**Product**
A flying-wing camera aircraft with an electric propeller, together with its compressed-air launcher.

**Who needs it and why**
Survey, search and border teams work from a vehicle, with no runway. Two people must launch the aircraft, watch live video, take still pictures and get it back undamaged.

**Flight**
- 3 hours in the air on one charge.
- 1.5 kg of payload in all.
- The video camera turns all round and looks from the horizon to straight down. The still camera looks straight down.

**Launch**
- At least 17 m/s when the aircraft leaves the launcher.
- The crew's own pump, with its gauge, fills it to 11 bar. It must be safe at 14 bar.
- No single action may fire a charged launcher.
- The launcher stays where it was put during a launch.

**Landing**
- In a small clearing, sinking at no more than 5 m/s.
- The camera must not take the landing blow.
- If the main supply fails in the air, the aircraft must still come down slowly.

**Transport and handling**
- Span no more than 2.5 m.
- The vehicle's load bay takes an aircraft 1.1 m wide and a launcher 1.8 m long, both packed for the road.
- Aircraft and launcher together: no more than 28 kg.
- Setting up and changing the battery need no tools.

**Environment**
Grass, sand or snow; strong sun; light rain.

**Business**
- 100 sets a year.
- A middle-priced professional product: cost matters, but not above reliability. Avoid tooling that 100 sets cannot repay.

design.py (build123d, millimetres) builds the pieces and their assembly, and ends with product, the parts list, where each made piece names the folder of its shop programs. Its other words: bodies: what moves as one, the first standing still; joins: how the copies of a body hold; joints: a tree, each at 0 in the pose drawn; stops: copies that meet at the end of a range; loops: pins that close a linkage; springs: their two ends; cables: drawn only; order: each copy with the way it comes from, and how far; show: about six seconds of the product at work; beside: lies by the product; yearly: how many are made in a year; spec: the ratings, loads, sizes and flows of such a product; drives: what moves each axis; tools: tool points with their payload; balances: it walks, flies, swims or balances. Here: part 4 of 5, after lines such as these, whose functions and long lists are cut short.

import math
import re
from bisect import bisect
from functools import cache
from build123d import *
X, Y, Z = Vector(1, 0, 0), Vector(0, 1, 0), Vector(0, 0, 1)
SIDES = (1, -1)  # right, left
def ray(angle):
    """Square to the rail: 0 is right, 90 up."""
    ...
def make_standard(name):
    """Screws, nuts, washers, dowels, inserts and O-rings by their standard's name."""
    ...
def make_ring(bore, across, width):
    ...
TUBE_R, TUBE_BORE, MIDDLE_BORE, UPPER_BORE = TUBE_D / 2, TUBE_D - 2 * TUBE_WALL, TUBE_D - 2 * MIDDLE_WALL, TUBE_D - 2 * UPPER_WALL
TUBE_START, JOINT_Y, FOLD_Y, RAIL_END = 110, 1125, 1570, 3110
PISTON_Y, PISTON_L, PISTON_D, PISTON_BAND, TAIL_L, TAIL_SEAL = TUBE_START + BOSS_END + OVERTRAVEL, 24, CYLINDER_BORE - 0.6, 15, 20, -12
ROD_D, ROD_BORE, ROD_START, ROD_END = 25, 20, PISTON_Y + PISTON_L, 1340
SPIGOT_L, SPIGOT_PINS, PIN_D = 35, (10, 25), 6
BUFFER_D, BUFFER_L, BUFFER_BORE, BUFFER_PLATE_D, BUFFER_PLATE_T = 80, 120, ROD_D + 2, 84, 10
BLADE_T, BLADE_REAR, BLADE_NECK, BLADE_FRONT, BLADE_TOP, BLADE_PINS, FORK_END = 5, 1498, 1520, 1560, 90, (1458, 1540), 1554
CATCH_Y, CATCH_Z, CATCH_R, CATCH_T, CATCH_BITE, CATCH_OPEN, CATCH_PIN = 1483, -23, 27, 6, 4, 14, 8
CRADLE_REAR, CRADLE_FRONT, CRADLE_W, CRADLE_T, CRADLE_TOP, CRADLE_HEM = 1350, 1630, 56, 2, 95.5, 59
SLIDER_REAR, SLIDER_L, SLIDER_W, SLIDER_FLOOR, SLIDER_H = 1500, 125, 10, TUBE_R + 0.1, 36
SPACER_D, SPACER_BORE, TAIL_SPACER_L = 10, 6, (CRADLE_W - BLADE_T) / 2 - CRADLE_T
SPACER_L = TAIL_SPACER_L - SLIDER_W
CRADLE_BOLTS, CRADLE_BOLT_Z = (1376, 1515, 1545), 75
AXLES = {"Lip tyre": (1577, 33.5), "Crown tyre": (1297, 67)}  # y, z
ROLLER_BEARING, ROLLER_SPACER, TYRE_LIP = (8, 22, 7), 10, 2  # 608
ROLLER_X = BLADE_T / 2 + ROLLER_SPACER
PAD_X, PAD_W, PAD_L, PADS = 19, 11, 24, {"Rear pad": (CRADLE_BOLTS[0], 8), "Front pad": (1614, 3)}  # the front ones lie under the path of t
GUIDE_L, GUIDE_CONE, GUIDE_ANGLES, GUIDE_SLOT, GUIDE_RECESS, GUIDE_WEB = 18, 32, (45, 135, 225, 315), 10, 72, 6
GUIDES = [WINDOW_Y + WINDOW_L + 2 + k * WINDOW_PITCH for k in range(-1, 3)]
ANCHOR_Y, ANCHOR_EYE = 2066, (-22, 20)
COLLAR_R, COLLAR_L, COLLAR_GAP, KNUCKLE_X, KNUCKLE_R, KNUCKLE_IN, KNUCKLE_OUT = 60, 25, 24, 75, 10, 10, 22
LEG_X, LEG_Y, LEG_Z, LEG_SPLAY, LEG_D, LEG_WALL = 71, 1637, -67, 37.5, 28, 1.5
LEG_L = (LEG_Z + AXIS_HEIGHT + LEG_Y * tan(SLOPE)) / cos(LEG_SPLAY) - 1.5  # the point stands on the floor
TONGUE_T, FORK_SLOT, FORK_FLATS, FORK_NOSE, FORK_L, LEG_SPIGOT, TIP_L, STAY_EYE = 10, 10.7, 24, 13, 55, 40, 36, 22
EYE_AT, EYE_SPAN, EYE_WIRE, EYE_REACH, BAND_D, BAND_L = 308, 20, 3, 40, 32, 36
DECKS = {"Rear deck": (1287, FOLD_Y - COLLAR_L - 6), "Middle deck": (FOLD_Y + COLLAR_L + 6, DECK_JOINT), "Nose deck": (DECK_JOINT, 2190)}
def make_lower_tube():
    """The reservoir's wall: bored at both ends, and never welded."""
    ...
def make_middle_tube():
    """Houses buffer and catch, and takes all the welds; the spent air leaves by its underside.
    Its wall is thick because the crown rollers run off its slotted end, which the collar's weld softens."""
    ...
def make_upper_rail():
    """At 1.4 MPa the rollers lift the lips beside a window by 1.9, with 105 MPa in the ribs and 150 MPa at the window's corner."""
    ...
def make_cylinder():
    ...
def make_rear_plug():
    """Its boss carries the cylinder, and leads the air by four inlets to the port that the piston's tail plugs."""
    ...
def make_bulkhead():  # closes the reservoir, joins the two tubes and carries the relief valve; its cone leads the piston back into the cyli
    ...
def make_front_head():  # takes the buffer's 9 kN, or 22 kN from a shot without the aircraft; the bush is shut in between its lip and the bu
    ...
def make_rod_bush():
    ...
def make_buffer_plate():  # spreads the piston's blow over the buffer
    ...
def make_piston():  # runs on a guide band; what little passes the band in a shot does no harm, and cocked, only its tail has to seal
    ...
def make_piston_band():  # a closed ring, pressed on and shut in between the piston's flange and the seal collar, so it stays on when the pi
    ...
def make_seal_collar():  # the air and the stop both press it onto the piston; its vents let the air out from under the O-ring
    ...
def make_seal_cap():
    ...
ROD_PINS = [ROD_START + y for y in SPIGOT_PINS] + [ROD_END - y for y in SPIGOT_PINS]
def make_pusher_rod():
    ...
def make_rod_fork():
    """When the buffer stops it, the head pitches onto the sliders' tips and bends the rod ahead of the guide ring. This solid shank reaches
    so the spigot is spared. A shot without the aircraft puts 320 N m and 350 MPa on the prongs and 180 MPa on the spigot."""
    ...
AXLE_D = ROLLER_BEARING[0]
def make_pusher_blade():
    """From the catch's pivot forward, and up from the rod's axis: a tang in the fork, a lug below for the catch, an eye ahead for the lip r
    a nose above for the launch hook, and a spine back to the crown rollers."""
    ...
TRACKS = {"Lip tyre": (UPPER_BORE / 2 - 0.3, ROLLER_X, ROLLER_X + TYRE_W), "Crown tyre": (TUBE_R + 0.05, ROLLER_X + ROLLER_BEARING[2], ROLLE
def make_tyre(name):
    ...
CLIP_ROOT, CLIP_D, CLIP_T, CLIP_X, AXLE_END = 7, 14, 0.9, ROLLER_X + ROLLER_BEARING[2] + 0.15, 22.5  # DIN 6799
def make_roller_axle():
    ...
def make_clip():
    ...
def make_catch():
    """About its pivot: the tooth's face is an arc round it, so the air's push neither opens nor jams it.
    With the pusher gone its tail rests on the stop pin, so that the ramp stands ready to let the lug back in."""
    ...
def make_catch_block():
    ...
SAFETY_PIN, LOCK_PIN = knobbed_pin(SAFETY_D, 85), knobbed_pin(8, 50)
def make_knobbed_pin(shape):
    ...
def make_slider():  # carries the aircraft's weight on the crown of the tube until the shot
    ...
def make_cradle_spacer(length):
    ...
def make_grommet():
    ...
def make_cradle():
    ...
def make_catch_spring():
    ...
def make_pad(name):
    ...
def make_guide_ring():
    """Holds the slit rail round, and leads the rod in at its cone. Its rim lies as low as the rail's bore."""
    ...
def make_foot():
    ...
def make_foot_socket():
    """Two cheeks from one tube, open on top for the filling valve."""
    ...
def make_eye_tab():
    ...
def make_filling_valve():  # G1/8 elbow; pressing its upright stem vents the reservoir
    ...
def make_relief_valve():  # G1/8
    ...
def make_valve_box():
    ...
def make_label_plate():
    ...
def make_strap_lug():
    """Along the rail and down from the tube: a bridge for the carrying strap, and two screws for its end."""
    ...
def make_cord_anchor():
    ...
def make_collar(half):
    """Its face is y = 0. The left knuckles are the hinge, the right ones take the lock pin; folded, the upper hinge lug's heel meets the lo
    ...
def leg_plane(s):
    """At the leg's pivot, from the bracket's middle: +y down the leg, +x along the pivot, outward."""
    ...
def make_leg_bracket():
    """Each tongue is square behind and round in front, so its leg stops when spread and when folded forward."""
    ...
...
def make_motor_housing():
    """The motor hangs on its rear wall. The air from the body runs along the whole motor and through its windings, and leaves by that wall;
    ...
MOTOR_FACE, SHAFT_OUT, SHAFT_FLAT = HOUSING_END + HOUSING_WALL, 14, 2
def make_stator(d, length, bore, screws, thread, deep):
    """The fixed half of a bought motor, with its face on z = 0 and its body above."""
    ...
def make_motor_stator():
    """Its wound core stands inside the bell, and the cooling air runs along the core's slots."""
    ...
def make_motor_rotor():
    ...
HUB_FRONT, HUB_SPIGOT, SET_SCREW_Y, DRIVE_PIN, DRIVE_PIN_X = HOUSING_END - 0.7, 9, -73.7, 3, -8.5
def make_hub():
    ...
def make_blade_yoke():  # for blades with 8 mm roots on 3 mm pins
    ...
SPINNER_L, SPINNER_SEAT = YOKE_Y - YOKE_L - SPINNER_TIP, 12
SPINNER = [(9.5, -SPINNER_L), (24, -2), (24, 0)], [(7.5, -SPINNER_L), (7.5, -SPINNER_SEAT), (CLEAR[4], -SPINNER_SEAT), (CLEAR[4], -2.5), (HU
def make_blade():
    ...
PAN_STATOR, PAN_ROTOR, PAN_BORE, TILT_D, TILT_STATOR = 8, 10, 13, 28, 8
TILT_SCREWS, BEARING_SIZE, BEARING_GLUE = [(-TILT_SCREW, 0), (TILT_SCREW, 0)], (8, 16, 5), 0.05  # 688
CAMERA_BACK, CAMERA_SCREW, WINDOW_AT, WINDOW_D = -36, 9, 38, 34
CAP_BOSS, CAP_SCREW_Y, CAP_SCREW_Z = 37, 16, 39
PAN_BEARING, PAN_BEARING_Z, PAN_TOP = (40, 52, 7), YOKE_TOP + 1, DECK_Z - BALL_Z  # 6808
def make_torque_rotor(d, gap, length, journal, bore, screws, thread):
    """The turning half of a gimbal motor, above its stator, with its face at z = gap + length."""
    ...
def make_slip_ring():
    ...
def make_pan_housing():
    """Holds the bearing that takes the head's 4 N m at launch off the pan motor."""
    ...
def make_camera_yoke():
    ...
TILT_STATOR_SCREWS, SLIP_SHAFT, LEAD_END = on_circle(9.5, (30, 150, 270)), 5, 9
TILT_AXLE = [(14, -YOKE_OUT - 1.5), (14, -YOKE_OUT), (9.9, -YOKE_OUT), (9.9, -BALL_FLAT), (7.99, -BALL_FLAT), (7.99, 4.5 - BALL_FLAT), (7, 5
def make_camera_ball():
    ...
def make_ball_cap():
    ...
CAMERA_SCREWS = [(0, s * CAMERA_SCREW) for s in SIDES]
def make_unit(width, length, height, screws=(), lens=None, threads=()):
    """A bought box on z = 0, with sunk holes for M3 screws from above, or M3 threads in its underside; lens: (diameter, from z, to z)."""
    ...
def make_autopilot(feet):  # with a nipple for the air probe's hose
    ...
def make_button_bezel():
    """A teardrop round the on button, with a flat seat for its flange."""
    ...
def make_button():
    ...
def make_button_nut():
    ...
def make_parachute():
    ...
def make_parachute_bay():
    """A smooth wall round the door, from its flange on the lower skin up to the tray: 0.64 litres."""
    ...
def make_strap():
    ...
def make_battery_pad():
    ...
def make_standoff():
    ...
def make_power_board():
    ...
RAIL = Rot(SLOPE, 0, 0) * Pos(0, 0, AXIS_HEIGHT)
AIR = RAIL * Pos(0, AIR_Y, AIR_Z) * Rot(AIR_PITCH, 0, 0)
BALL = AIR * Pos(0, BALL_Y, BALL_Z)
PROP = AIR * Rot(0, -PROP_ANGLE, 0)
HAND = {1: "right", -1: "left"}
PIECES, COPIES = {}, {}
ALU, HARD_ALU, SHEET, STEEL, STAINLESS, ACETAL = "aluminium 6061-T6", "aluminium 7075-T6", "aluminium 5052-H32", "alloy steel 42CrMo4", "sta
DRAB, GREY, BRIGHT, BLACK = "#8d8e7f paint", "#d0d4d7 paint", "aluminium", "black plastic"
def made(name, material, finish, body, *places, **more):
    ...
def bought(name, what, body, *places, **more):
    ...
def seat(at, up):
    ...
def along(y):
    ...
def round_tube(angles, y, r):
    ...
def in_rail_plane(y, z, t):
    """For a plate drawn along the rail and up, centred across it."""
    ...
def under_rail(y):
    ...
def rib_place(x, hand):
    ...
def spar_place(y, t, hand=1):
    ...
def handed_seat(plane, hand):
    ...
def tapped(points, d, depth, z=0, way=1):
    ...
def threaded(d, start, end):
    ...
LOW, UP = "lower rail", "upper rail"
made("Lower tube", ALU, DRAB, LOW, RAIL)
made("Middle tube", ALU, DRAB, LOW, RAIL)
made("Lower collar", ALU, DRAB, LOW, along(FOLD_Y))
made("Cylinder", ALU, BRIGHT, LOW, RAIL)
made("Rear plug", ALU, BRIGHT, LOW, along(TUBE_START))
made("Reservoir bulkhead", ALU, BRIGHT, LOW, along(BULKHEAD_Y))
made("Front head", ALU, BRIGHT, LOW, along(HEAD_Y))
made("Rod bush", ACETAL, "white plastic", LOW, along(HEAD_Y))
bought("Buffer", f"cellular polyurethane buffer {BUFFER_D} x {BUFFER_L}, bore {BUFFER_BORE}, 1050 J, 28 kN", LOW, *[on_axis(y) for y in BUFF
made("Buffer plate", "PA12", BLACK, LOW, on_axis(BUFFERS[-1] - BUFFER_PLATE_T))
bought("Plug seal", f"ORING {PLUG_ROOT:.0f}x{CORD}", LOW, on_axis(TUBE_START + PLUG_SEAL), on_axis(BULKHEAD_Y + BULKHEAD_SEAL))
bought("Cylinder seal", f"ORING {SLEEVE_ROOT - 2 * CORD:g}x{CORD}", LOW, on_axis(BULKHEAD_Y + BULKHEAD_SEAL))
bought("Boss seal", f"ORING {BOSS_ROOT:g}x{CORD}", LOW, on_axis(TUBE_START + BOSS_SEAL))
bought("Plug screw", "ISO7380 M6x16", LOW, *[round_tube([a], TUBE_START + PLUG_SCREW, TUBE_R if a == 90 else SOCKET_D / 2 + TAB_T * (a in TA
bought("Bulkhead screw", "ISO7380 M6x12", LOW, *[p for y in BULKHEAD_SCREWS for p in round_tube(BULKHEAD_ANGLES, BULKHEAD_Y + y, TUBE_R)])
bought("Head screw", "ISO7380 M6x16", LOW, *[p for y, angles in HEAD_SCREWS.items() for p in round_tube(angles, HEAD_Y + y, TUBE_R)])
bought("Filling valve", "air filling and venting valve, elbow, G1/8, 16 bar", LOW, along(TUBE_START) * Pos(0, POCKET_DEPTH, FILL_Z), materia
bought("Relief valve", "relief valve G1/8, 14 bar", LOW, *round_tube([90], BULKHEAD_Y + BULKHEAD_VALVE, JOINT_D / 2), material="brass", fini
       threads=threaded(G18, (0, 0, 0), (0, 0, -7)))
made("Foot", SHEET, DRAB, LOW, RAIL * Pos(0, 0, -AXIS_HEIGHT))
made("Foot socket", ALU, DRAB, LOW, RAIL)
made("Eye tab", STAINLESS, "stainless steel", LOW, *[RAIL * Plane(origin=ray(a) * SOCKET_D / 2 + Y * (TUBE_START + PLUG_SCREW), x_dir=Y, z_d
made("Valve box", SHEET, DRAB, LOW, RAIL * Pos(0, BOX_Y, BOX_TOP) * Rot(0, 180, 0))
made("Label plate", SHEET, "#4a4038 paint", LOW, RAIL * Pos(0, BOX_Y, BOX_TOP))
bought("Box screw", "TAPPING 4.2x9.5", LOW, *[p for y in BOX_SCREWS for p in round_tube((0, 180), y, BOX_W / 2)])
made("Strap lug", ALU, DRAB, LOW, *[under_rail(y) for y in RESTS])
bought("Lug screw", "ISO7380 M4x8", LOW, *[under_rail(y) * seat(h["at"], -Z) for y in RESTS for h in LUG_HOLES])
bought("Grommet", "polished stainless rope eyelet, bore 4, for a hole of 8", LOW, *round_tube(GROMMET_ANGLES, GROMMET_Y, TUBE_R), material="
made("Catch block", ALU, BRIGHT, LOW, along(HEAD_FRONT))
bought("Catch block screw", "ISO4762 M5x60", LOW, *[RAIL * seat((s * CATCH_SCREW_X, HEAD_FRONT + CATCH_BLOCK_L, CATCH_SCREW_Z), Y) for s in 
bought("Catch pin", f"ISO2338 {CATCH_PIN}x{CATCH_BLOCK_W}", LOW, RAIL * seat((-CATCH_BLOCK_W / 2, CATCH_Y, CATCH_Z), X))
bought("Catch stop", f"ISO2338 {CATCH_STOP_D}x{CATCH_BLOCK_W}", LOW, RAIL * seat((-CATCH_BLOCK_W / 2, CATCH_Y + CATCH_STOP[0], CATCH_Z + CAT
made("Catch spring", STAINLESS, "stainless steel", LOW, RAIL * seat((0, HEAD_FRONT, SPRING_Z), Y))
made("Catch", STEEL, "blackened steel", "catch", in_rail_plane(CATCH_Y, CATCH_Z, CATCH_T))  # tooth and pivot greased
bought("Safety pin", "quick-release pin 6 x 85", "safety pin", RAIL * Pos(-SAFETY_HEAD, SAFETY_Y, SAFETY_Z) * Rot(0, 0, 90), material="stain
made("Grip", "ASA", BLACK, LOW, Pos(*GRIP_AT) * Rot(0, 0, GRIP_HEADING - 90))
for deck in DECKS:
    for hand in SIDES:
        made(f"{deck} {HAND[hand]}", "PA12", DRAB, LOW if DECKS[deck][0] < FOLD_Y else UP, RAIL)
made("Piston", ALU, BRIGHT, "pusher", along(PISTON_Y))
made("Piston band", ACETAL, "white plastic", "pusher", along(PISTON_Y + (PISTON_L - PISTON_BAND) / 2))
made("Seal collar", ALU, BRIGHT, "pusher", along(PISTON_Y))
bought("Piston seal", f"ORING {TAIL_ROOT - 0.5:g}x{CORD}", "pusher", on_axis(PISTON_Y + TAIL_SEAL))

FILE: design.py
made("Seal cap", ALU, BRIGHT, "pusher", along(PISTON_Y))
bought("Seal screw", "ISO7380 M5x12", "pusher", RAIL * seat(Y * (PISTON_Y - TAIL_L), -Y))
made("Pusher rod", HARD_ALU, BRIGHT, "pusher", RAIL)
made("Rod fork", HARD_ALU, BRIGHT, "pusher", along(ROD_END))
bought("Rod pin", f"ISO2338 {PIN_D}x24", "pusher", *[RAIL * seat((-12, y, 0), X) for y in [*ROD_PINS, *BLADE_PINS]])
made("Pusher blade", "wear steel 450 HB", "blackened steel", "pusher", in_rail_plane(CATCH_Y, 0, BLADE_T))
ROLLERS = {f"{HAND[s]} {name.split()[0].lower()} roller": (name, s) for name in AXLES for s in SIDES}
for body, (name, s) in ROLLERS.items():
    (y, z), (_, wide, lip) = AXLES[name], TRACKS[name]
    spacer, bearing, clip = (RAIL * Plane(origin=(s * x, y, z), x_dir=Z, z_dir=X * s).location for x in (BLADE_T / 2, ROLLER_X, CLIP_X))
    made(name, ACETAL, BLACK, body, RAIL * Pos(s * wide, y, z) * Rot(0, 0, math.copysign(90, s * (wide - lip))))
    bought("Roller bearing outer", "BEARING 608", body, bearing)
    bought("Roller bearing inner", "BEARING 608", "pusher", bearing)
    bought("Roller spacer", f"steel bearing spacer {AXLE_D} x 11 x {ROLLER_SPACER}", "pusher", spacer, material="steel", finish="zinc steel")
    bought("Roller clip", f"DIN6799 {CLIP_ROOT}", "pusher", clip)
made("Roller axle", STEEL, "blackened steel", "pusher", *[RAIL * Pos(0, *at) * Rot(0, 0, 90) for at in AXLES.values()])
made("Cradle", SHEET, "#b8401c paint", "pusher", RAIL * Pos(0, (CRADLE_REAR + CRADLE_FRONT) / 2, CRADLE_TOP) * Rot(0, 180, 0))
made("Slider", ACETAL, BLACK, "pusher", *[RAIL * Pos(s * (BLADE_T + SLIDER_W) / 2, SLIDER_REAR, SLIDER_FLOOR) for s in SIDES])
made("Cradle spacer", ALU, BRIGHT, "pusher", *[RAIL * Pos(s * (BLADE_T / 2 + SLIDER_W), y, CRADLE_BOLT_Z) * Rot(0, 0, -90 * s) for y in CRADLE_BOLTS[1:] for s in SIDES])
made("Tail spacer", ALU, BRIGHT, "pusher", *[RAIL * Pos(s * BLADE_T / 2, CRADLE_BOLTS[0], CRADLE_BOLT_Z) * Rot(0, 0, -90 * s) for s in SIDES])
bought("Cradle bolt", "ISO4762 M5x65", "pusher", *[RAIL * seat((CRADLE_W / 2, y, CRADLE_BOLT_Z), X) for y in CRADLE_BOLTS])
bought("Cradle nut", "ISO10511 M5", "pusher", *[RAIL * seat((-CRADLE_W / 2, y, CRADLE_BOLT_Z), -X) for y in CRADLE_BOLTS])
for name, (y, _) in PADS.items():
    made(name, "rubber EPDM", "black rubber", "pusher", *[RAIL * Pos(s * PAD_X, y, CRADLE_TOP) for s in SIDES])

# ---------------------------------------------------------------- upper rail half and legs
made("Upper rail", ALU, DRAB, UP, RAIL)
made("Upper collar", ALU, DRAB, UP, along(FOLD_Y) * Rot(0, 0, 180))
bought("Fold bolt", "ISO4762 M8x60", LOW, RAIL * seat((-KNUCKLE_X, FOLD_Y, KNUCKLE_OUT), Z))
bought("Fold nut", "ISO10511 M8", LOW, RAIL * seat((-KNUCKLE_X, FOLD_Y, -KNUCKLE_OUT), -Z))
bought("Lock pin", "quick-release pin 8 x 50", "lock pin", RAIL * Pos(KNUCKLE_X, FOLD_Y, KNUCKLE_OUT) * Rot(90, 0, 0), material="stainless steel", finish="stainless steel")
made("Guide ring", ACETAL, "#8c9096 plastic", UP, *[along(y) for y in GUIDES])
bought("Guide screw", "ISO7380 M4x12", UP, *[p for y in GUIDES for p in round_tube(GUIDE_ANGLES, y + GUIDE_L / 2, TUBE_R)])
made("Cord anchor", ALU, DRAB, UP, under_rail(ANCHOR_Y))
made("Leg bracket", ALU, DRAB, UP, along(LEG_Y))
LEGS = {s: along(LEG_Y) * leg_plane(s).location for s in SIDES}
for hand, leg in LEGS.items():
    body, fork = f"{HAND[hand]} leg", leg * Pos((FORK_SLOT - TONGUE_T) / 2 - 0.15, 0, 0)
    made("Leg fork", ALU, DRAB, body, fork)
    made("Leg tube", ALU, DRAB, body, fork)
    made("Leg band", ALU, DRAB, body, fork)
    made("Leg tip", ALU, DRAB, body, fork * Pos(0, LEG_L, 0))
    made("Cord eye", STAINLESS, "stainless steel", body, fork * Pos(0, EYE_AT, 0), threads=[t for s in SIDES for t in threaded(3, (EYE_END, s * EYE_SPAN / 2, 0), (EYE_END - EYE_THREAD, s * EYE_SPAN / 2, 0))])
    bought("Eye nut", "ISO10511 M3", body, *[fork * seat((BAND_D / 2, EYE_AT + s * EYE_SPAN / 2, 0), X) for s in SIDES])
    bought("Eye back nut", "ISO4032 M3", body, *[fork * seat((-BAND_D / 2, EYE_AT + s * EYE_SPAN / 2, 0), -X) for s in SIDES])
    bought("Leg bolt", "ISO7380 M8x40", body, fork * seat(X * FORK_FLATS / 2, X))
    bought("Leg nut", "ISO10511 M8", body, fork * seat(-X * FORK_FLATS / 2, -X))
    bought("Leg washer", "DIN137 M8", body, leg * seat(X * TONGUE_T / 2, X))

# ---------------------------------------------------------------- centre body
CRAFT, PLYWOOD = "aircraft", "birch"
made("Upper body skin", "ABS", GREY, CRAFT, AIR)
made("Lower body skin", "ABS", GREY, CRAFT, AIR)
made("Centre spar", ALU, BRIGHT, CRAFT, spar_place(SPAR_Y, SPAR_T))
for name, x in (("Keel", KEEL_X), ("Mid rib", MID_RIB_X), ("Bay rib", BAY_RIB_X), ("Bay nose rib", BAY_RIB_X), ("End rib", END_RIB_X), ("Body nose rib", END_RIB_X)):
    made(name, "plywood", PLYWOOD, CRAFT, *[rib_place(x, s) for s in SIDES])
made("Keel plate", ALU, BRIGHT, CRAFT, AIR * Pos(0, 0, FLOOR_Z))
made("Tray", "plywood", PLYWOOD, CRAFT, AIR * Pos(0, 0, TRAY_Z))
made("Front bulkhead", "plywood", PLYWOOD, CRAFT, spar_place(BULKHEAD_AT, PLY))
made("Camera deck", ALU, BRIGHT, CRAFT, AIR * Pos(0, 0, DECK_Z))
made("Battery stop", ALU, BRIGHT, CRAFT, spar_place(STOP_Y, STOP_T))
made("Floor doubler", ALU, BRIGHT, CRAFT, AIR * Pos(0, 0, DOUBLER_Z))
made("Launch hook", "stainless steel 420", "stainless steel", CRAFT, AIR * Plane.YZ.offset(-HOOK_T / 2).location)
bought("Hook pin", f"ISO2338 {HOOK_PIN_D}x{HOOK_PIN_L}", CRAFT, AIR * seat((-HOOK_PIN_L / 2, *HOOK_PIN_AT), X))
made("Belly rest", "PA12", GREY, CRAFT, *[AIR * Pos(s * PAD_X, 0, 0) for s in SIDES])
made("Tail frame", "PA12", BLACK, CRAFT, AIR)
made("Battery lid", "PA12", GREY, CRAFT, AIR)
made("Tail lid", "PA12", GREY, CRAFT, AIR)
made("Lock block", "PA12", BLACK, CRAFT, *[AIR * Pos(x, y, 0) * Rot(0, 0, 180 * (x < 0)) for x, y, _ in LID_LOCKS[:2]])
made("Lock post", "PA12", BLACK, CRAFT, AIR * Pos(*LID_LOCKS[2][:2]))
bought("Lid insert", "INSERT M4x6", CRAFT, *[AIR * Pos(*p) for p in LID_LOCKS])
bought("Lid screw", "quick screw M4x8 with folding ring", CRAFT, *[AIR * Pos(x, y, z + LOCK_BOSS) for x, y, z in LID_LOCKS], material="stainless steel", finish="stainless steel", grams=4,
       threads=threaded(4, (0, 0, 0), (0, 0, -8)))
made("Nose hatch", "PA12", GREY, CRAFT, AIR)
made("Hatch ring", "PA12", BLACK, CRAFT, AIR)
bought("Hatch screw", "TAPPING 2.2x9.5", CRAFT, *[AIR * p.location for p in hatch_seats()])
made("Probe socket", "PA12", GREY, CRAFT, AIR)
made("Air probe", STAINLESS, "stainless steel", CRAFT, AIR * Pos(PROBE_X, 0, PROBE_Z))
made("Button bezel", "PA12", GREY, CRAFT, AIR)
for name, (x, y, side), what, colour in zip(("On button", "Stop button"), BUTTONS, ("latching", "latching, normally closed"), ("#5d6b45 plastic", "red plastic")):
    spot = AIR * on_skin(x, y, side).location
    bought(name, f"sealed push button 12 mm, {what}, 36 V 5 A", CRAFT, spot * Pos(0, 0, PLAY + BEZEL_T * (side > 0)), finish=colour, grams=8, threads=threaded(BUTTON_D, (0, 0, 0), (0, 0, -16)))
    bought("Button nut", "panel nut M12 x 0.75", CRAFT, spot * seat(-Z * (SKIN + PLAY), -Z), material="brass", finish="nickel", threads=tapped([(0, 0)], BUTTON_D, 3))

# electrics and payload
BATTERY_Z = FLOOR_TOP + BATTERY_PAD
made("Battery pad", "foam", "black foam", CRAFT, *[AIR * Pos(s * 42, BATTERY_Y + BATTERY_SIZE[1] / 2, FLOOR_TOP) for s in SIDES])
bought("Battery", "lithium-ion battery 6S 22.2 V 25 Ah with protection board, thermistor and XT60 lead", CRAFT, AIR * Pos(0, BATTERY_Y + BATTERY_SIZE[1] / 2, BATTERY_Z), finish="#2f4f8f plastic", grams=2200)
bought("Battery strap", "hook-and-loop strap 25 mm with buckle", CRAFT, *[AIR * Pos(0, y, 0) for y in STRAPS], material="fabric", finish="black fabric", grams=8, flexible=True)
BOARD_Z, TRAY_TOP = FLOOR_TOP + UNIT_FOOT + BOARD_LIFT, TRAY_Z + PLY
made("Power board", "FR4", "green", CRAFT, AIR * Pos(*BOARD_AT, BOARD_Z))
bought("Board spacer", f"hexagon spacer M3 x {BOARD_LIFT}, male and female", CRAFT, *[AIR * Pos(x, y, FLOOR_TOP + UNIT_FOOT) for x, y in BOARD_POSTS], material="aluminium", finish=BRIGHT,
       threads=threaded(3, (0, 0, 0), (0, 0, -6)) + tapped([(0, 0)], 3, 8, BOARD_LIFT, -1))
bought("Board screw", "ISO7380 M3x8", CRAFT, *[AIR * Pos(x, y, BOARD_Z + BOARD_T) for x, y in BOARD_POSTS])
PILOT_FEET = [(x - PILOT_AT[0], y - PILOT_AT[1]) for x, y in PILOT_SCREWS]
UNIT_FEET = {s: [(x - s * UNIT_X, y - UNIT_Y) for x, y in FLOOR_SCREWS if s * x > 0] for s in SIDES}
bought("Autopilot", "autopilot 5 V 2 W with inertial, barometric and airspeed sensors", CRAFT, AIR * Pos(*PILOT_AT, TRAY_TOP), finish=BLACK, grams=40, threads=tapped(PILOT_FEET, 3, 7))
bought("Autopilot screw", "ISO7380 M3x8", CRAFT, *[AIR * seat((x, y, TRAY_Z), -Z) for x, y in PILOT_SCREWS])
bought("Motor controller", "brushless motor controller 6S 60 A with current limiter", CRAFT, AIR * Pos(*CONTROLLER_AT, TRAY_TOP), finish="red plastic", grams=55)  # set to 30 A
bought("Radio", "telemetry and video radio 24 V 6 W with coaxial video input and two aerial sockets", CRAFT, AIR * Pos(UNIT_X, UNIT_Y, FLOOR_TOP), finish=BRIGHT, grams=90)
bought("Still camera", "still camera module 24 V 3 W with memory card", CRAFT, AIR * Pos(-UNIT_X, UNIT_Y, FLOOR_TOP), finish=BLACK, grams=180)
bought("Satellite receiver", "satellite receiver 5 V 0.5 W", CRAFT, AIR * Pos(0, RECEIVER_Y, DECK_Z + DECK_T), finish=BLACK, grams=25)
bought("Compass", "compass module 5 V 0.05 W", CRAFT, AIR * seat((-BAY_RIB_X, COMPASS_Y, LANE_Z), X), finish=BLACK, grams=5)  # out in the wing, 240 from battery, motors and their currents
bought("Unit screw", "ISO7380 M3x6", CRAFT, *[AIR * Pos(x, y, FLOOR_TOP + UNIT_FOOT) for x, y in UNIT_SCREWS], *[AIR * Pos(x, RECEIVER_Y, DECK_Z + DECK_T + UNIT_FOOT) for x, _ in RECEIVER_SCREWS])

# The aircraft comes down flat on its back at 4.3 m/s, with 70 J. Under the canopy the blower fills the cushion in 9 s; it stands 170 high on 300 x 360, centred under
# the centre of gravity, and blows off at 7 kPa. That stops the aircraft in 140 with 12 g at most, which puts 18 N m on a fold's tongue that yields at 32
made("Cushion tray", "PA12", BLACK, CRAFT, AIR)
bought("Landing cushion", "packed landing airbag 18 litres with non-return neck and blow-off vents", CRAFT, AIR, material="fabric", finish="white fabric", grams=45)
bought("Blower", f"brushless blower {BLOWER_D} mm with driver, 24 V 36 W, 5 kPa, 120 l/min", CRAFT, AIR * Pos(BLOWER_X, UNIT_Y, CUSHION_Z), finish=BLACK, grams=60)
bought("Blower screw", "TAPPING 2.2x6.5", CRAFT, *[AIR * seat((x, y, CUSHION_Z - BLOWER_BOSS - 2), -Z) for x, y in BLOWER_SCREWS])

# parachute
SERVO = "wing servo 10 mm, metal gears, 5 V, 0.7 N m, 1.5 A at stall"
LATCH = AIR * Pos(LATCH_X, LATCH_Y, LATCH_Z) * Rot(180, 0, 0)
bought("Parachute", "packed toroidal parachute 2.6 m2 with sprung pilot chute and riser", CRAFT, AIR, material="fabric", finish="orange fabric", grams=200)
made("Parachute bay", "PA12", BLACK, CRAFT, AIR)
made("Parachute door", "PA12", GREY, "parachute door", AIR)
made("Door hinge", "PA12", GREY, CRAFT, AIR)
bought("Door pin", f"ISO2338 {HINGE_PIN}x{DOOR_PIN_L}", CRAFT, AIR * DOOR_HINGE.location * seat(Y * DOOR_PIN_L / 2, -Y))
bought("Servo case", SERVO, CRAFT, LATCH, finish=BLACK, grams=26)
bought("Servo output", SERVO, "latch arm", LATCH, finish=BRIGHT, grams=2)
made("Latch carrier", "PA12", BLACK, CRAFT, AIR)
bought("Latch screw", "TAPPING 2.2x6.5", CRAFT, *[AIR * seat((x, LATCH_Y - 1, z), -Y) for x, z in LATCH_SCREWS])
bought("Carrier screw", "TAPPING 2.2x13", CRAFT, *[AIR * Pos(x, y, TRAY_TOP + CARRIER_T) for x, y in CARRIER_SCREWS])

# motor and propeller
MOTOR, MOTOR_THREADS = "vented brushless outrunner motor 3548, 6S, 900 W, 400 rpm/V", on_circle(12.5, range(0, 360, 90))
made("Motor housing", ALU, "#d9983f anodised aluminium", CRAFT, AIR * Pos(0, HOUSING_FACE, 0))
bought("Housing screw", f"ISO4026 M4x{HOUSING_SCREW_L}", CRAFT, *[AIR * seat(ray(a) * RIB_ROOT + Y * (HOUSING_FACE + HOUSING_SCREW_Y), ray(a)) for a in HOUSING_SCREWS])
bought("Motor stator", MOTOR, CRAFT, AIR * Pos(0, MOTOR_FACE, 0) * Rot(-90, 0, 0), finish="black anodised aluminium", grams=105, threads=tapped(MOTOR_THREADS, 3, 6))
bought("Motor screw", "ISO10642 M3x8", CRAFT, *[AIR * seat(p + Y * (HOUSING_END + 0.09), -Y) for p in MOTOR_SCREWS])
bought("Motor rotor", MOTOR, "propeller", PROP * Pos(0, MOTOR_FACE, 0) * Rot(-90, 0, 0), finish="black anodised aluminium", grams=75)
made("Hub", ALU, BRIGHT, "propeller", PROP)
bought("Drive pin", f"ISO2338 {DRIVE_PIN}x8", "propeller", PROP * seat((DRIVE_PIN_X, YOKE_Y + 5, 0), -Y))
bought("Hub set screw", "ISO4026 M4x12", "propeller", PROP * seat((SHAFT_FLAT + 12, SET_SCREW_Y, 0), X))
made("Blade yoke", ALU, BRIGHT, "propeller", PROP * Pos(0, YOKE_Y, 0))
made("Spinner", ALU, BRIGHT, "propeller", PROP * Pos(0, YOKE_Y - YOKE_L, 0))
bought("Spinner screw", "ISO4762 M4x16", "propeller", PROP * seat(Y * (YOKE_Y - YOKE_L - SPINNER_SEAT), -Y))
BLADE_PIVOTS = [PROP * Rot(0, turn, 0) * Pos(BLADE_PIN_R, YOKE_Y - YOKE_L / 2, 0) for turn in (0, 180)]
for k, pivot in enumerate(BLADE_PIVOTS, 1):
    bought("Blade", "carbon folding propeller blade 15.5 x 9 in, root 8, hole 3, 9000 rpm", f"blade {k}", pivot * Rot(0, 0, -BLADE_SWEEP), material="carbon fibre", finish=BLACK, grams=13)
    bought("Blade screw", "propeller blade screw M3x22 with a plain shank of 14", "propeller", pivot * Pos(0, 0, YOKE_W / 2), material="steel", finish="blackened steel",
           threads=threaded(3, (0, 0, -14), (0, 0, -22)))
    bought("Blade nut", "ISO10511 M3", "propeller", pivot * seat(-Z * YOKE_W / 2, -Z))

# camera head
PAN_MOTOR, TILT_MOTOR = "gimbal motor 3510, hollow shaft, with encoder and driver, 24 V", "gimbal motor 2208, with encoder and driver, 24 V"
SLIP_RING = "slip ring capsule 12.4 mm, 6 ways and a coaxial way for video"
PAN, TILT = AIR * Pos(0, BALL_Y, DECK_Z) * Rot(0, 180, 0), BALL * Plane(origin=X * YOKE_IN, x_dir=Y, z_dir=-X).location
TILT_THREADS = [(u, -v) for u, v in TILT_STATOR_SCREWS]
bought("Pan stator", PAN_MOTOR, CRAFT, PAN, finish="black anodised aluminium", grams=35, threads=tapped(PAN_SCREWS, 3, 6))
bought("Pan rotor", PAN_MOTOR, "camera yoke", PAN, finish="black anodised aluminium", grams=25, threads=tapped(PAN_SCREWS, 3, 6, PAN_STATOR + PAN_ROTOR, -1))
bought("Pan stator screw", "ISO7380 M3x8", CRAFT, *[AIR * Pos(x, BALL_Y + y, DECK_Z + DECK_T) for x, y in PAN_SCREWS])
bought("Pan rotor screw", "ISO7380 M3x8", "camera yoke", *[BALL * seat((x, y, YOKE_TOP - YOKE_T), -Z) for x, y in PAN_SCREWS])
made("Pan housing", "PA12", BLACK, CRAFT, BALL)
bought("Pan housing screw", "TAPPING 2.2x9.5", CRAFT, *[AIR * Pos(x, BALL_Y + y, DECK_Z + DECK_T) for x, y in PAN_HOUSING_SCREWS])
for name, body, grams in (("Pan bearing inner", "camera yoke", 14), ("Pan bearing outer", CRAFT, 19)):
    bought(name, "ball bearing 6808, 40 x 52 x 7", body, BALL * Pos(0, 0, PAN_BEARING_Z), material="steel", finish="steel", grams=grams)
bought("Slip ring", SLIP_RING, CRAFT, AIR * Pos(0, BALL_Y, DECK_Z + DECK_T), finish=BLACK, grams=8)
bought("Slip ring rotor", SLIP_RING, "camera yoke", BALL * Pos(0, 0, YOKE_TOP - YOKE_T), finish=BLACK, grams=2)
made("Camera yoke", "PA12", GREY, "camera yoke", BALL)
bought("Tilt stator", TILT_MOTOR, "camera yoke", TILT, finish="black anodised aluminium", grams=22, threads=tapped(TILT_THREADS, 2.5, 5))
bought("Tilt rotor", TILT_MOTOR, "camera ball", TILT, finish="black anodised aluminium", grams=16, threads=tapped(TILT_SCREWS, 2.5, 6, YOKE_IN - TILT_FACE, -1))
bought("Tilt stator screw", "ISO7380 M2.5x10", "camera yoke", *[BALL * seat((YOKE_OUT, u, v), X) for u, v in TILT_STATOR_SCREWS])
bought("Tilt rotor screw", "ISO7380 M2.5x6", "camera ball", *[BALL * seat((TILT_FACE - 2, u, v), -X) for u, v in TILT_SCREWS])
made("Tilt axle", ALU, BRIGHT, "camera yoke", BALL * Rot(0, 0, -90))
bought("Tilt bearing inner", "BEARING 688", "camera yoke", BALL * seat(-X * BALL_FLAT, X))
bought("Tilt bearing outer", "BEARING 688", "camera ball", BALL * seat(-X * BALL_FLAT, X))
made("Camera ball", "PA12", GREY, "camera ball", BALL)
made("Ball cap", "PA12", GREY, "camera ball", BALL)
bought("Cap screw", "TAPPING 2.2x6.5", "camera ball", *[BALL * seat((0, CAP_SCREW_Y, s * CAP_SCREW_Z), Z * s) for s in SIDES])
bought("Camera window", "coated glass disc 34 x 2", "camera ball", BALL * seat(Y * WINDOW_AT, Y), material="glass", finish="clear", grams=5)
bought("Video camera", "zoom camera block 24 V 4 W with coaxial video output", "camera ball", BALL * Pos(0, CAMERA_BACK, 0) * Rot(-90, 0, 0), finish=BLACK, grams=110, threads=tapped(CAMERA_SCREWS, 3, 7))
bought("Camera screw", "ISO7380 M3x8", "camera ball", *[BALL * seat((x, CAMERA_BACK - 4, z), -Y) for x, z in CAMERA_SCREWS])

# ---------------------------------------------------------------- folds, panels and fins
LOCK_HEAD, LOCK_L = 6, 22
for hand, word in HAND.items():
    panel, fitting, turned = f"{word} panel", AIR * Pos(hand * ROOT_X, FOLD_MID, 0) * Rot(0, 0, 90 - 90 * hand), Rot(0, 0, 90 - 90 * hand)
    made("Body fitting", ALU, BRIGHT, CRAFT, fitting)
    bought("Body fitting bolt", "ISO4762 M4x35", CRAFT, *[AIR * seat((hand * x, FOLD_MID - FITTING_W / 2, z), -Y) for x, z in BODY_BOLTS])
    bought("Body fitting nut", "ISO10511 M4", CRAFT, *[AIR * seat((hand * x, SPAR_Y + SPAR_T, z), Y) for x, z in BODY_BOLTS])
    bought("Fold pin", f"ISO2338 {FOLD_PIN}x{FITTING_W}", CRAFT, AIR * seat((hand * ROOT_X, FOLD_MID - FITTING_W / 2, FOLD_Z), Y))
    bought("Wing lock", f"quick screw M5x{LOCK_L} with folding ring", f"{word} lock", AIR * Pos(hand * LOCK_X, FOLD_MID, FITTING_Z[1]), material="stainless steel", finish="stainless steel", grams=9,
           threads=threaded(5, (0, 0, -8), (0, 0, -LOCK_L)))
    made(f"Fin boom {word}", "PA12", GREY, CRAFT, AIR)
    made("Fin", "PA12", GREY, CRAFT, AIR * Plane.YZ.offset(hand * BOOM_X - FIN_T / 2).location)
    bought("Aerial", "printed strip dipole aerial with micro-coaxial lead and plug", CRAFT, AIR * Plane(origin=(hand * BOOM_X - AERIAL_SIZE[2] / 2, AERIAL_Y, AERIAL_TOP), x_dir=Y, z_dir=X).location,
           material="FR4", finish=BLACK, grams=3)
    bought("Fin screw", "TAPPING 2.2x9.5", CRAFT, *[AIR * seat((hand * (BOOM_X + 3.5), y, BOOM_Z), X * hand) for y in FIN_SCREWS])
    made("Panel fitting", ALU, BRIGHT, panel, fitting)
    bought("Panel fitting bolt", "ISO4762 M4x20", panel, *[AIR * seat((hand * x, PANEL_SPAR_Y, z), -Y) for x, z in PANEL_BOLTS])
    bought("Panel fitting nut", "ISO10511 M4", panel, *[AIR * seat((hand * x, FOLD_MID + TONGUE_W / 2, z), Y) for x, z in PANEL_BOLTS])
    made(f"Upper panel skin {word}", "ABS", GREY, panel, AIR)
    made(f"Lower panel skin {word}", "ABS", GREY, panel, AIR)
    made("Panel spar", ALU, BRIGHT, panel, spar_place(PANEL_SPAR_Y, SPAR_T, hand))
    made("Rear spar", "plywood", PLYWOOD, panel, spar_place(REAR_SPAR_Y, PLY, hand))
    for name, x in (("Root rib", ROOT_RIB_X), ("Panel nose rib", ROOT_RIB_X), ("Panel rib", PANEL_RIB_X)):
        made(name, "plywood", PLYWOOD, panel, rib_place(x, hand))
    made("Incidence stud", STAINLESS, "stainless steel", panel, AIR * Pos(hand * ROOT_RIB_X, STUD_Y, 1) * Rot(0, 0, 90 * hand))
    bought("Wing connector", "keyed plug and socket, 4 ways, 3 A", panel, AIR * seat((hand * (ROOT_RIB_X - 6), LANE_Y, LANE_Z), X * hand), material="PA6", finish=BLACK, grams=3)
    made(f"Wing tip {word}", "PA12", GREY, panel, AIR * tip_frame(hand))
    bought("Tip screw", "TAPPING 2.2x9.5", panel, *[AIR * seat((hand * x, y, min(skin_z(x, y + 2 * s, -1, SKIN) for s in SIDES)), -Z) for x, y in TIP_SCREWS])
    bought("Beacon", "LED beacon 5 V 0.5 W", panel, handed_seat(Plane(beacon_seat() * Pos(0, 0, -0.5)), hand), finish="#56607a plastic", grams=2)
    made(f"Servo frame {word}", "PA12", BLACK, panel, AIR)
    made(f"Servo cover {word}", "PA12", GREY, panel, AIR)
    bought("Cover screw", "TAPPING 2.2x6.5", panel, *[handed_seat(p, hand) for p in cover_seats()])
    made(f"Servo fairing {word}", "PA12", GREY, panel, AIR)
    servo = AIR * Pos(hand * LINK_X, SERVO_Y, SERVO_Z)
    bought("Servo case", SERVO, panel, servo * Plane(origin=(0, 0, 0), x_dir=Y, z_dir=-X * hand).location)
    bought("Servo output", SERVO, f"{word} servo arm", servo * Plane(origin=(0, 0, 0), x_dir=-Y * hand, z_dir=-X * hand).location)
    bought("Servo screw", "TAPPING 2.2x9.5", panel, *[AIR * Pos(hand * x, y, SERVO_Z + 1) for x, y in SERVO_SCREWS])
    bought("Fairing screw", "TAPPING 2.2x13", panel, AIR * seat((hand * LINK_X, FAIRING_SCREWS[0], skin_z(LINK_X, FAIRING_SCREWS[0] + 2, -1, SKIN)), -Z), AIR * Pos(hand * LINK_X, FAIRING_SCREWS[1], FAIRING_SEAT))
    bought("Root hinge pin", f"ISO2338 {HINGE_PIN}x12", panel, AIR * seat((hand * ROOT_RIB_X, HINGE_Y, 0), X * hand))
    made(f"Elevon {word}", "PA12", GREY, f"{word} elevon", AIR * Pos(0, HINGE_Y, 0))
    made("Elevon horn", "PA12", BLACK, f"{word} elevon", AIR * Pos(hand * LINK_X, HINGE_Y, 0) * turned)
    bought("Elevon screw", "TAPPING 2.2x6.5", f"{word} elevon", AIR * seat((hand * PEG_SCREW_X, HINGE_Y, -elevon_nose(ELEVON_X[0])), -Z))
    bought("Tip hinge pin", f"ISO2338 {HINGE_PIN}x{TIP_PIN_L}", f"{word} elevon", AIR * seat((hand * (ELEVON_X[1] - TIP_PIN_SEAT), HINGE_Y, 0), X * hand))
    bought("Pushrod", "pushrod M2 with two clevises", f"{word} pushrod", AIR * Pos(hand * LINK_X, HINGE_Y, ARM) * Rot(math.degrees(math.asin(SERVO_Z / ROD_L)), 0, 0), material="steel", finish="zinc steel", grams=5)
    bought("Clevis pin", f"ISO2338 {HINGE_PIN}x6", f"{word} pushrod", *[AIR * seat((hand * LINK_X - 3, y, z + ARM), X) for y, z in ((HINGE_Y, 0), (SERVO_Y, SERVO_Z))])

def copies(name, shape=None):
    shape = shape or make_standard(PIECES[name]["bought"])
    return [place * shape for _, place in COPIES[name]]


if __name__ == "__main__":
    assembly = Compound(children=[
        *copies("Lower tube", make_lower_tube()),  # Lower tube
        *copies("Middle tube", make_middle_tube()),  # Middle tube
        *copies("Lower collar", make_collar("lower")),  # Lower collar
        *copies("Cylinder", make_cylinder()),  # Cylinder
        *copies("Rear plug", make_rear_plug()),  # Rear plug
        *copies("Reservoir bulkhead", make_bulkhead()),  # Reservoir bulkhead
        *copies("Front head", make_front_head()),  # Front head
        *copies("Rod bush", make_rod_bush()),  # Rod bush
        *copies("Buffer", make_ring(BUFFER_BORE, BUFFER_D, BUFFER_L)),  # Buffer
        *copies("Buffer plate", make_buffer_plate()),  # Buffer plate
        *copies("Plug seal"),  # Plug seal
        *copies("Cylinder seal"),  # Cylinder seal
        *copies("Boss seal"),  # Boss seal
        *copies("Plug screw"),  # Plug screw
        *copies("Bulkhead screw"),  # Bulkhead screw
        *copies("Head screw"),  # Head screw
        *copies("Filling valve", make_filling_valve()),  # Filling valve
        *copies("Relief valve", make_relief_valve()),  # Relief valve
        *copies("Foot", make_foot()),  # Foot
        *copies("Foot socket", make_foot_socket()),  # Foot socket
        *copies("Eye tab", make_eye_tab()),  # Eye tab
        *copies("Valve box", make_valve_box()),  # Valve box
        *copies("Label plate", make_label_plate()),  # Label plate
        *copies("Box screw"),  # Box screw
        *copies("Strap lug", make_strap_lug()),  # Strap lug
        *copies("Lug screw"),  # Lug screw
        *copies("Grommet", make_grommet()),  # Grommet
        *copies("Catch block", make_catch_block()),  # Catch block
        *copies("Catch block screw"),  # Catch block screw
        *copies("Catch pin"),  # Catch pin
        *copies("Catch stop"),  # Catch stop
        *copies("Catch spring", make_catch_spring()),  # Catch spring
        *copies("Catch", make_catch()),  # Catch
        *copies("Safety pin", make_knobbed_pin(SAFETY_PIN)),  # Safety pin
        *copies("Grip", make_grip()),  # Grip
        *copies("Rear deck right", make_deck("Rear deck", 1)),  # Rear deck right
        *copies("Rear deck left", make_deck("Rear deck", -1)),  # Rear deck left
        *copies("Middle deck right", make_deck("Middle deck", 1)),  # Middle deck right
        *copies("Middle deck left", make_deck("Middle deck", -1)),  # Middle deck left
        *copies("Nose deck right", make_deck("Nose deck", 1)),  # Nose deck right
        *copies("Nose deck left", make_deck("Nose deck", -1)),  # Nose deck left
        *copies("Piston", make_piston()),  # Piston
        *copies("Piston band", make_piston_band()),  # Piston band
        *copies("Seal collar", make_seal_collar()),  # Seal collar
        *copies("Piston seal"),  # Piston seal
        *copies("Seal cap", make_seal_cap()),  # Seal cap
        *copies("Seal screw"),  # Seal screw
        *copies("Pusher rod", make_pusher_rod()),  # Pusher rod
        *copies("Rod fork", make_rod_fork()),  # Rod fork
        *copies("Rod pin"),  # Rod pin
        *copies("Pusher blade", make_pusher_blade()),  # Pusher blade
        *copies("Lip tyre", make_tyre("Lip tyre")),  # Lip tyre
        *copies("Crown tyre", make_tyre("Crown tyre")),  # Crown tyre
        *copies("Roller bearing outer", make_ring(12.6, *ROLLER_BEARING[1:])),  # Roller bearing outer
        *copies("Roller bearing inner", make_ring(AXLE_D, 12.5, ROLLER_BEARING[2])),  # Roller bearing inner
        *copies("Roller spacer", make_ring(AXLE_D + 0.1, 11, ROLLER_SPACER)),  # Roller spacer
        *copies("Roller clip", make_clip()),  # Roller clip
        *copies("Roller axle", make_roller_axle()),  # Roller axle
        *copies("Cradle", make_cradle()),  # Cradle
        *copies("Slider", make_slider()),  # Slider
        *copies("Cradle spacer", make_cradle_spacer(SPACER_L)),  # Cradle spacer
        *copies("Tail spacer", make_cradle_spacer(TAIL_SPACER_L)),  # Tail spacer
        *copies("Cradle bolt"),  # Cradle bolt
        *copies("Cradle nut"),  # Cradle nut
        *copies("Rear pad", make_pad("Rear pad")),  # Rear pad
        *copies("Front pad", make_pad("Front pad")),  # Front pad
        *copies("Upper rail", make_upper_rail()),  # Upper rail
        *copies("Upper collar", make_collar("upper")),  # Upper collar
        *copies("Fold bolt"),  # Fold bolt
        *copies("Fold nut"),  # Fold nut
        *copies("Lock pin", make_knobbed_pin(LOCK_PIN)),  # Lock pin
        *copies("Guide ring", make_guide_ring()),  # Guide ring
        *copies("Guide screw"),  # Guide screw
        *copies("Cord anchor", make_cord_anchor()),  # Cord anchor
        *copies("Leg bracket", make_leg_bracket()),  # Leg bracket
        *copies("Leg fork", make_leg_fork()),  # Leg fork
        *copies("Leg tube", make_leg_tube()),  # Leg tube
        *copies("Leg band", make_leg_band()),  # Leg band
        *copies("Leg tip", make_leg_tip()),  # Leg tip
        *copies("Cord eye", make_cord_eye()),  # Cord eye
        *copies("Eye nut"),  # Eye nut
        *copies("Eye back nut"),  # Eye back nut
        *copies("Leg bolt"),  # Leg bolt
        *copies("Leg nut"),  # Leg nut
        *copies("Leg washer"),  # Leg washer
        *copies("Upper body skin", make_body_skin(1)),  # Upper body skin
        *copies("Lower body skin", make_body_skin(-1)),  # Lower body skin
        *copies("Centre spar", make_centre_spar()),  # Centre spar
        *copies("Keel", make_keel()),  # Keel
        *copies("Mid rib", make_mid_rib()),  # Mid rib
        *copies("Bay rib", make_bay_rib()),  # Bay rib
        *copies("Bay nose rib", make_bay_nose_rib()),  # Bay nose rib
        *copies("End rib", make_end_rib(END_RIB_X, False)),  # End rib
        *copies("Body nose rib", make_nose_rib(END_RIB_X)),  # Body nose rib
        *copies("Keel plate", make_keel_plate()),  # Keel plate
        *copies("Tray", make_tray()),  # Tray
        *copies("Front bulkhead", make_front_bulkhead()),  # Front bulkhead
        *copies("Camera deck", make_camera_deck()),  # Camera deck
        *copies("Battery stop", make_battery_stop()),  # Battery stop
        *copies("Floor doubler", make_floor_doubler()),  # Floor doubler
        *copies("Launch hook", make_launch_hook()),  # Launch hook
        *copies("Hook pin"),  # Hook pin
        *copies("Belly rest", make_belly_rest()),  # Belly rest
        *copies("Tail frame", make_tail_frame()),  # Tail frame
        *copies("Battery lid", make_battery_lid()),  # Battery lid
        *copies("Tail lid", make_tail_lid()),  # Tail lid
        *copies("Lock block", make_lock_block()),  # Lock block
        *copies("Lock post", make_lock_post()),  # Lock post
        *copies("Lid insert"),  # Lid insert
        *copies("Lid screw", make_ring_screw(4, 8, 2.5)),  # Lid screw
        *copies("Nose hatch", make_nose_hatch()),  # Nose hatch
        *copies("Hatch ring", make_hatch_ring()),  # Hatch ring
        *copies("Hatch screw"),  # Hatch screw
        *copies("Probe socket", make_probe_socket()),  # Probe socket
        *copies("Air probe", make_probe()),  # Air probe
        *copies("Button bezel", make_button_bezel()),  # Button bezel
        *copies("On button", make_button()),  # On button
        *copies("Button nut", make_button_nut()),  # Button nut
        *copies("Stop button", make_button()),  # Stop button
        *copies("Battery pad", make_battery_pad()),  # Battery pad
        *copies("Battery", make_unit(*BATTERY_SIZE)),  # Battery
        *copies("Battery strap", make_strap()),  # Battery strap
        *copies("Power board", make_power_board()),  # Power board
        *copies("Board spacer", make_standoff()),  # Board spacer
        *copies("Board screw"),  # Board screw
        *copies("Autopilot", make_autopilot(PILOT_FEET)),  # Autopilot
        *copies("Autopilot screw"),  # Autopilot screw
        *copies("Motor controller", make_unit(26, 56, 11)),  # Motor controller
        *copies("Radio", make_unit(50, 70, 16, UNIT_FEET[1])),  # Radio
        *copies("Still camera", make_unit(50, 70, 34, UNIT_FEET[-1], (LENS_HOLE - 3, -12, 0))),  # Still camera
        *copies("Satellite receiver", make_unit(36, 36, 14, RECEIVER_SCREWS)),  # Satellite receiver
        *copies("Compass", make_unit(20, 20, 6)),  # Compass
        *copies("Unit screw"),  # Unit screw
        *copies("Cushion tray", make_cushion_tray()),  # Cushion tray
        *copies("Landing cushion", make_landing_cushion()),  # Landing cushion
        *copies("Blower", make_blower()),  # Blower
        *copies("Blower screw"),  # Blower screw
        *copies("Parachute", make_parachute()),  # Parachute
        *copies("Parachute bay", make_parachute_bay()),  # Parachute bay
        *copies("Parachute door", make_parachute_door()),  # Parachute door
        *copies("Door hinge", make_door_hinge()),  # Door hinge
        *copies("Door pin"),  # Door pin
        *copies("Servo case", make_servo_case()),  # Servo case
        *copies("Servo output", make_servo_output()),  # Servo output
        *copies("Latch carrier", make_latch_carrier()),  # Latch carrier
        *copies("Latch screw"),  # Latch screw
        *copies("Carrier screw"),  # Carrier screw
        *copies("Motor housing", make_motor_housing()),  # Motor housing
        *copies("Housing screw"),  # Housing screw
        *copies("Motor stator", make_motor_stator()),  # Motor stator
        *copies("Motor screw"),  # Motor screw
        *copies("Motor rotor", make_motor_rotor()),  # Motor rotor
        *copies("Hub", make_hub()),  # Hub
        *copies("Drive pin"),  # Drive pin
        *copies("Hub set screw"),  # Hub set screw
        *copies("Blade yoke", make_blade_yoke()),  # Blade yoke
        *copies("Spinner", make_turned(SPINNER)),  # Spinner
        *copies("Spinner screw"),  # Spinner screw
        *copies("Blade", make_blade()),  # Blade
        *copies("Blade screw", make_standard("ISO4762 M3x22")),  # Blade screw
        *copies("Blade nut"),  # Blade nut
        *copies("Pan stator", make_stator(35, PAN_STATOR, 17.06, PAN_SCREWS, 3, 6)),  # Pan stator
        *copies("Pan rotor", make_torque_rotor(35, PAN_STATOR, PAN_ROTOR, 17, PAN_BORE, PAN_SCREWS, 3)),  # Pan rotor
        *copies("Pan stator screw"),  # Pan stator screw
        *copies("Pan rotor screw"),  # Pan rotor screw
        *copies("Pan housing", make_pan_housing()),  # Pan housing
        *copies("Pan housing screw"),  # Pan housing screw
        *copies("Pan bearing inner", make_ring(PAN_BEARING[0], 45.9, PAN_BEARING[2])),  # Pan bearing inner
        *copies("Pan bearing outer", make_ring(46, *PAN_BEARING[1:])),  # Pan bearing outer
        *copies("Slip ring", make_slip_ring()),  # Slip ring
        *copies("Slip ring rotor", make_ring(0, SLIP_SHAFT, 19.8)),  # Slip ring rotor
        *copies("Camera yoke", make_camera_yoke()),  # Camera yoke
        *copies("Tilt stator", make_stator(TILT_D, TILT_STATOR, 7.06, TILT_THREADS, 2.5, 5)),  # Tilt stator
        *copies("Tilt rotor", make_torque_rotor(TILT_D, TILT_STATOR, YOKE_IN - TILT_FACE - TILT_STATOR, 7, 5, TILT_SCREWS, 2.5)),  # Tilt rotor
        *copies("Tilt stator screw"),  # Tilt stator screw
        *copies("Tilt rotor screw"),  # Tilt rotor screw
        *copies("Tilt axle", make_turned(TILT_AXLE)),  # Tilt axle
        *copies("Tilt bearing inner", make_ring(BEARING_SIZE[0], 10.6, BEARING_SIZE[2])),  # Tilt bearing inner
        *copies("Tilt bearing outer", make_ring(10.7, *BEARING_SIZE[1:])),  # Tilt bearing outer
        *copies("Camera ball", make_camera_ball()),  # Camera ball
        *copies("Ball cap", make_ball_cap()),  # Ball cap
        *copies("Cap screw"),  # Cap screw
        *copies("Camera window", make_ring(0, WINDOW_D, 2)),  # Camera window
        *copies("Video camera", make_unit(29, 36, 56, lens=(26, 56, 70), threads=CAMERA_SCREWS)),  # Video camera
        *copies("Camera screw"),  # Camera screw
        *copies("Body fitting", make_body_fitting()),  # Body fitting
        *copies("Body fitting bolt"),  # Body fitting bolt
        *copies("Body fitting nut"),  # Body fitting nut
        *copies("Fold pin"),  # Fold pin
        *copies("Wing lock", make_ring_screw(5, LOCK_L, LOCK_HEAD)),  # Wing lock
        *copies("Fin boom right", make_fin_boom(1)),  # Fin boom right
        *copies("Fin", make_fin()),  # Fin
        *copies("Aerial", make_aerial()),  # Aerial

        *copies("Fin screw"),  # Fin screw
        *copies("Panel fitting", make_panel_fitting()),  # Panel fitting
        *copies("Panel fitting bolt"),  # Panel fitting bolt
        *copies("Panel fitting nut"),  # Panel fitting nut
        *copies("Upper panel skin right", make_panel_skin(1, 1)),  # Upper panel skin right
        *copies("Lower panel skin right", make_panel_skin(-1, 1)),  # Lower panel skin right
        *copies("Panel spar", make_panel_spar()),  # Panel spar
        *copies("Rear spar", make_rear_spar()),  # Rear spar
        *copies("Root rib", make_end_rib(ROOT_RIB_X, True)),  # Root rib
        *copies("Panel nose rib", make_nose_rib(ROOT_RIB_X)),  # Panel nose rib
        *copies("Panel rib", make_panel_rib()),  # Panel rib
        *copies("Incidence stud", make_turned(STUD)),  # Incidence stud
        *copies("Wing connector", make_ring(0, CONNECTOR_D, 12)),  # Wing connector
        *copies("Wing tip right", make_wing_tip(1)),  # Wing tip right
        *copies("Tip screw"),  # Tip screw
        *copies("Beacon", make_beacon()),  # Beacon
        *copies("Servo frame right", make_servo_frame(1)),  # Servo frame right
        *copies("Servo cover right", make_servo_cover(1)),  # Servo cover right
        *copies("Cover screw"),  # Cover screw
        *copies("Servo fairing right", make_servo_fairing(1)),  # Servo fairing right
        *copies("Servo screw"),  # Servo screw
        *copies("Fairing screw"),  # Fairing screw
        *copies("Root hinge pin"),  # Root hinge pin
        *copies("Elevon right", make_elevon(1)),  # Elevon right
        *copies("Elevon horn", make_elevon_horn()),  # Elevon horn
        *copies("Elevon screw"),  # Elevon screw
        *copies("Tip hinge pin"),  # Tip hinge pin
        *copies("Pushrod", make_pushrod()),  # Pushrod
        *copies("Clevis pin"),  # Clevis pin
        *copies("Fin boom left", make_fin_boom(-1)),  # Fin boom left
        *copies("Upper panel skin left", make_panel_skin(1, -1)),  # Upper panel skin left
        *copies("Lower panel skin left", make_panel_skin(-1, -1)),  # Lower panel skin left
        *copies("Wing tip left", make_wing_tip(-1)),  # Wing tip left
        *copies("Servo frame left", make_servo_frame(-1)),  # Servo frame left
        *copies("Servo cover left", make_servo_cover(-1)),  # Servo cover left
        *copies("Servo fairing left", make_servo_fairing(-1)),  # Servo fairing left
        *copies("Elevon left", make_elevon(-1)),  # Elevon left
    ])


# ================================================================ the product
def point(frame, *at):
    return [round(v, 3) for v in (frame * Pos(*at)).position]


def way(frame, direction):
    return [round(v, 6) for v in (Location(Vector(), frame.orientation) * Pos(Vector(direction).normalized())).position]


def named(name, *numbers):
    return [f"{name}-{k}" for k in numbers or range(1, len(COPIES[name]) + 1)]


def one(name):
    return name if re.search(r"-\d+$", name) else f"{name}-1"


BODIES = {LOW: []}
for name, places in COPIES.items():
    for k, (body, _) in enumerate(places, 1):
        BODIES.setdefault(body, []).append(f"{name}-{k}")


def join(how, first, *others):
    return [[one(first), one(other), how] for other in others]


BODY_SKINS, TYRES = ("Lower body skin", "Upper body skin"), [tyre for name in AXLES for tyre in named(name)]
BODY_RIBS = ("Keel", "Mid rib", "Bay rib", "Bay nose rib", "End rib", "Body nose rib")
JOINS = [
    *join("weld", "Middle tube", "Lower collar", *named("Strap lug")), *join("weld", "Upper rail", "Upper collar", "Leg bracket", "Cord anchor"), *join("weld", "Foot", "Foot socket"),  # TIG
    *join("press", "Front head", "Rod bush"), *join("glue", "Buffer-1", "Front head", "Buffer-2"), *join("glue", "Buffer-2", "Buffer plate"),
    *join("press", "Catch block", "Catch pin", "Catch stop"), *join("glue", "Valve box", "Label plate"), *join("glue", "Pusher blade", *named("Roller axle")),
    *[[tyre, ring, "press"] for tyre, ring in zip(TYRES, named("Roller bearing outer"))],
    *join("press", "Piston", "Piston band", "Seal collar", *named("Rod pin", 1, 2)), *join("press", "Rod fork", *named("Rod pin", 3, 4, 5, 6)), *join("press", "Pusher rod", *named("Rod pin", 1, 2, 3, 4)),
    *join("glue", "Cradle", *named("Rear pad"), *named("Front pad")), *join("glue", "Middle tube", *named("Grommet")),
    *[j for deck in DECKS for word in HAND.values() for j in join("glue", "Middle tube" if DECKS[deck][0] < FOLD_Y else "Upper rail", f"{deck} {word}")],
    *join("glue", *BODY_SKINS),
    *[j for skin in BODY_SKINS for j in join("glue", skin, "Centre spar", "Tail frame", *[rib for name in BODY_RIBS for rib in named(name)], "Probe socket", "Fin boom right", "Fin boom left")],
    *[j for keel in named("Keel") for j in join("glue", keel, "Centre spar", "Keel plate", "Battery stop", "Tray", "Front bulkhead", "Camera deck", "Tail frame")],
    *join("glue", "Keel plate", "Battery stop", "Launch hook", "Floor doubler"), *join("glue", "Launch hook", "Centre spar", "Hook pin"), *join("glue", "Bay nose rib-2", "Compass"),
    *join("glue", "Upper body skin", "Hatch ring", "Button bezel"), *join("glue", "Lower body skin", "Door hinge", "Parachute bay", *named("Belly rest")), *join("glue", "Door hinge", "Door pin"), *join("press", "Hub", "Drive pin"),
    *join("glue", "Button bezel", "On button"), *join("glue", "Lower body skin", "Stop button"),  # only a bed of silicone against rain; their nuts hold them
    *join("glue", "Tray", "Motor controller"),  # hook-and-loop tape
    *join("press", "Lock post", "Lid insert-3"),  # this and the other two inserts are set hot
    *join("glue", "Tray", "Lock post", "Parachute bay"), *join("glue", "Probe socket", "Air probe"), *join("glue", "Keel plate", *named("Battery pad")),
    *[j for strap in named("Battery strap") for j in join("tie", strap, "Battery", "Keel plate")],
    *join("glue", "Landing cushion", "Cushion tray", "Battery lid"), *join("snap", "Battery lid", "Cushion tray"),  # the lid stays on the filled cushion
    *join("glue", "Camera deck", "Slip ring"), *join("glue", "Camera yoke", "Slip ring rotor", "Tilt axle"),  # silicone, which lets go when the head is changed
    *join("press", "Tilt axle", "Tilt bearing inner"), *join("glue", "Camera ball", "Tilt bearing outer"), *join("glue", "Pan housing", "Pan bearing outer"), *join("glue", "Camera yoke", "Pan bearing inner"),
    *join("glue", "Ball cap", "Camera window")]
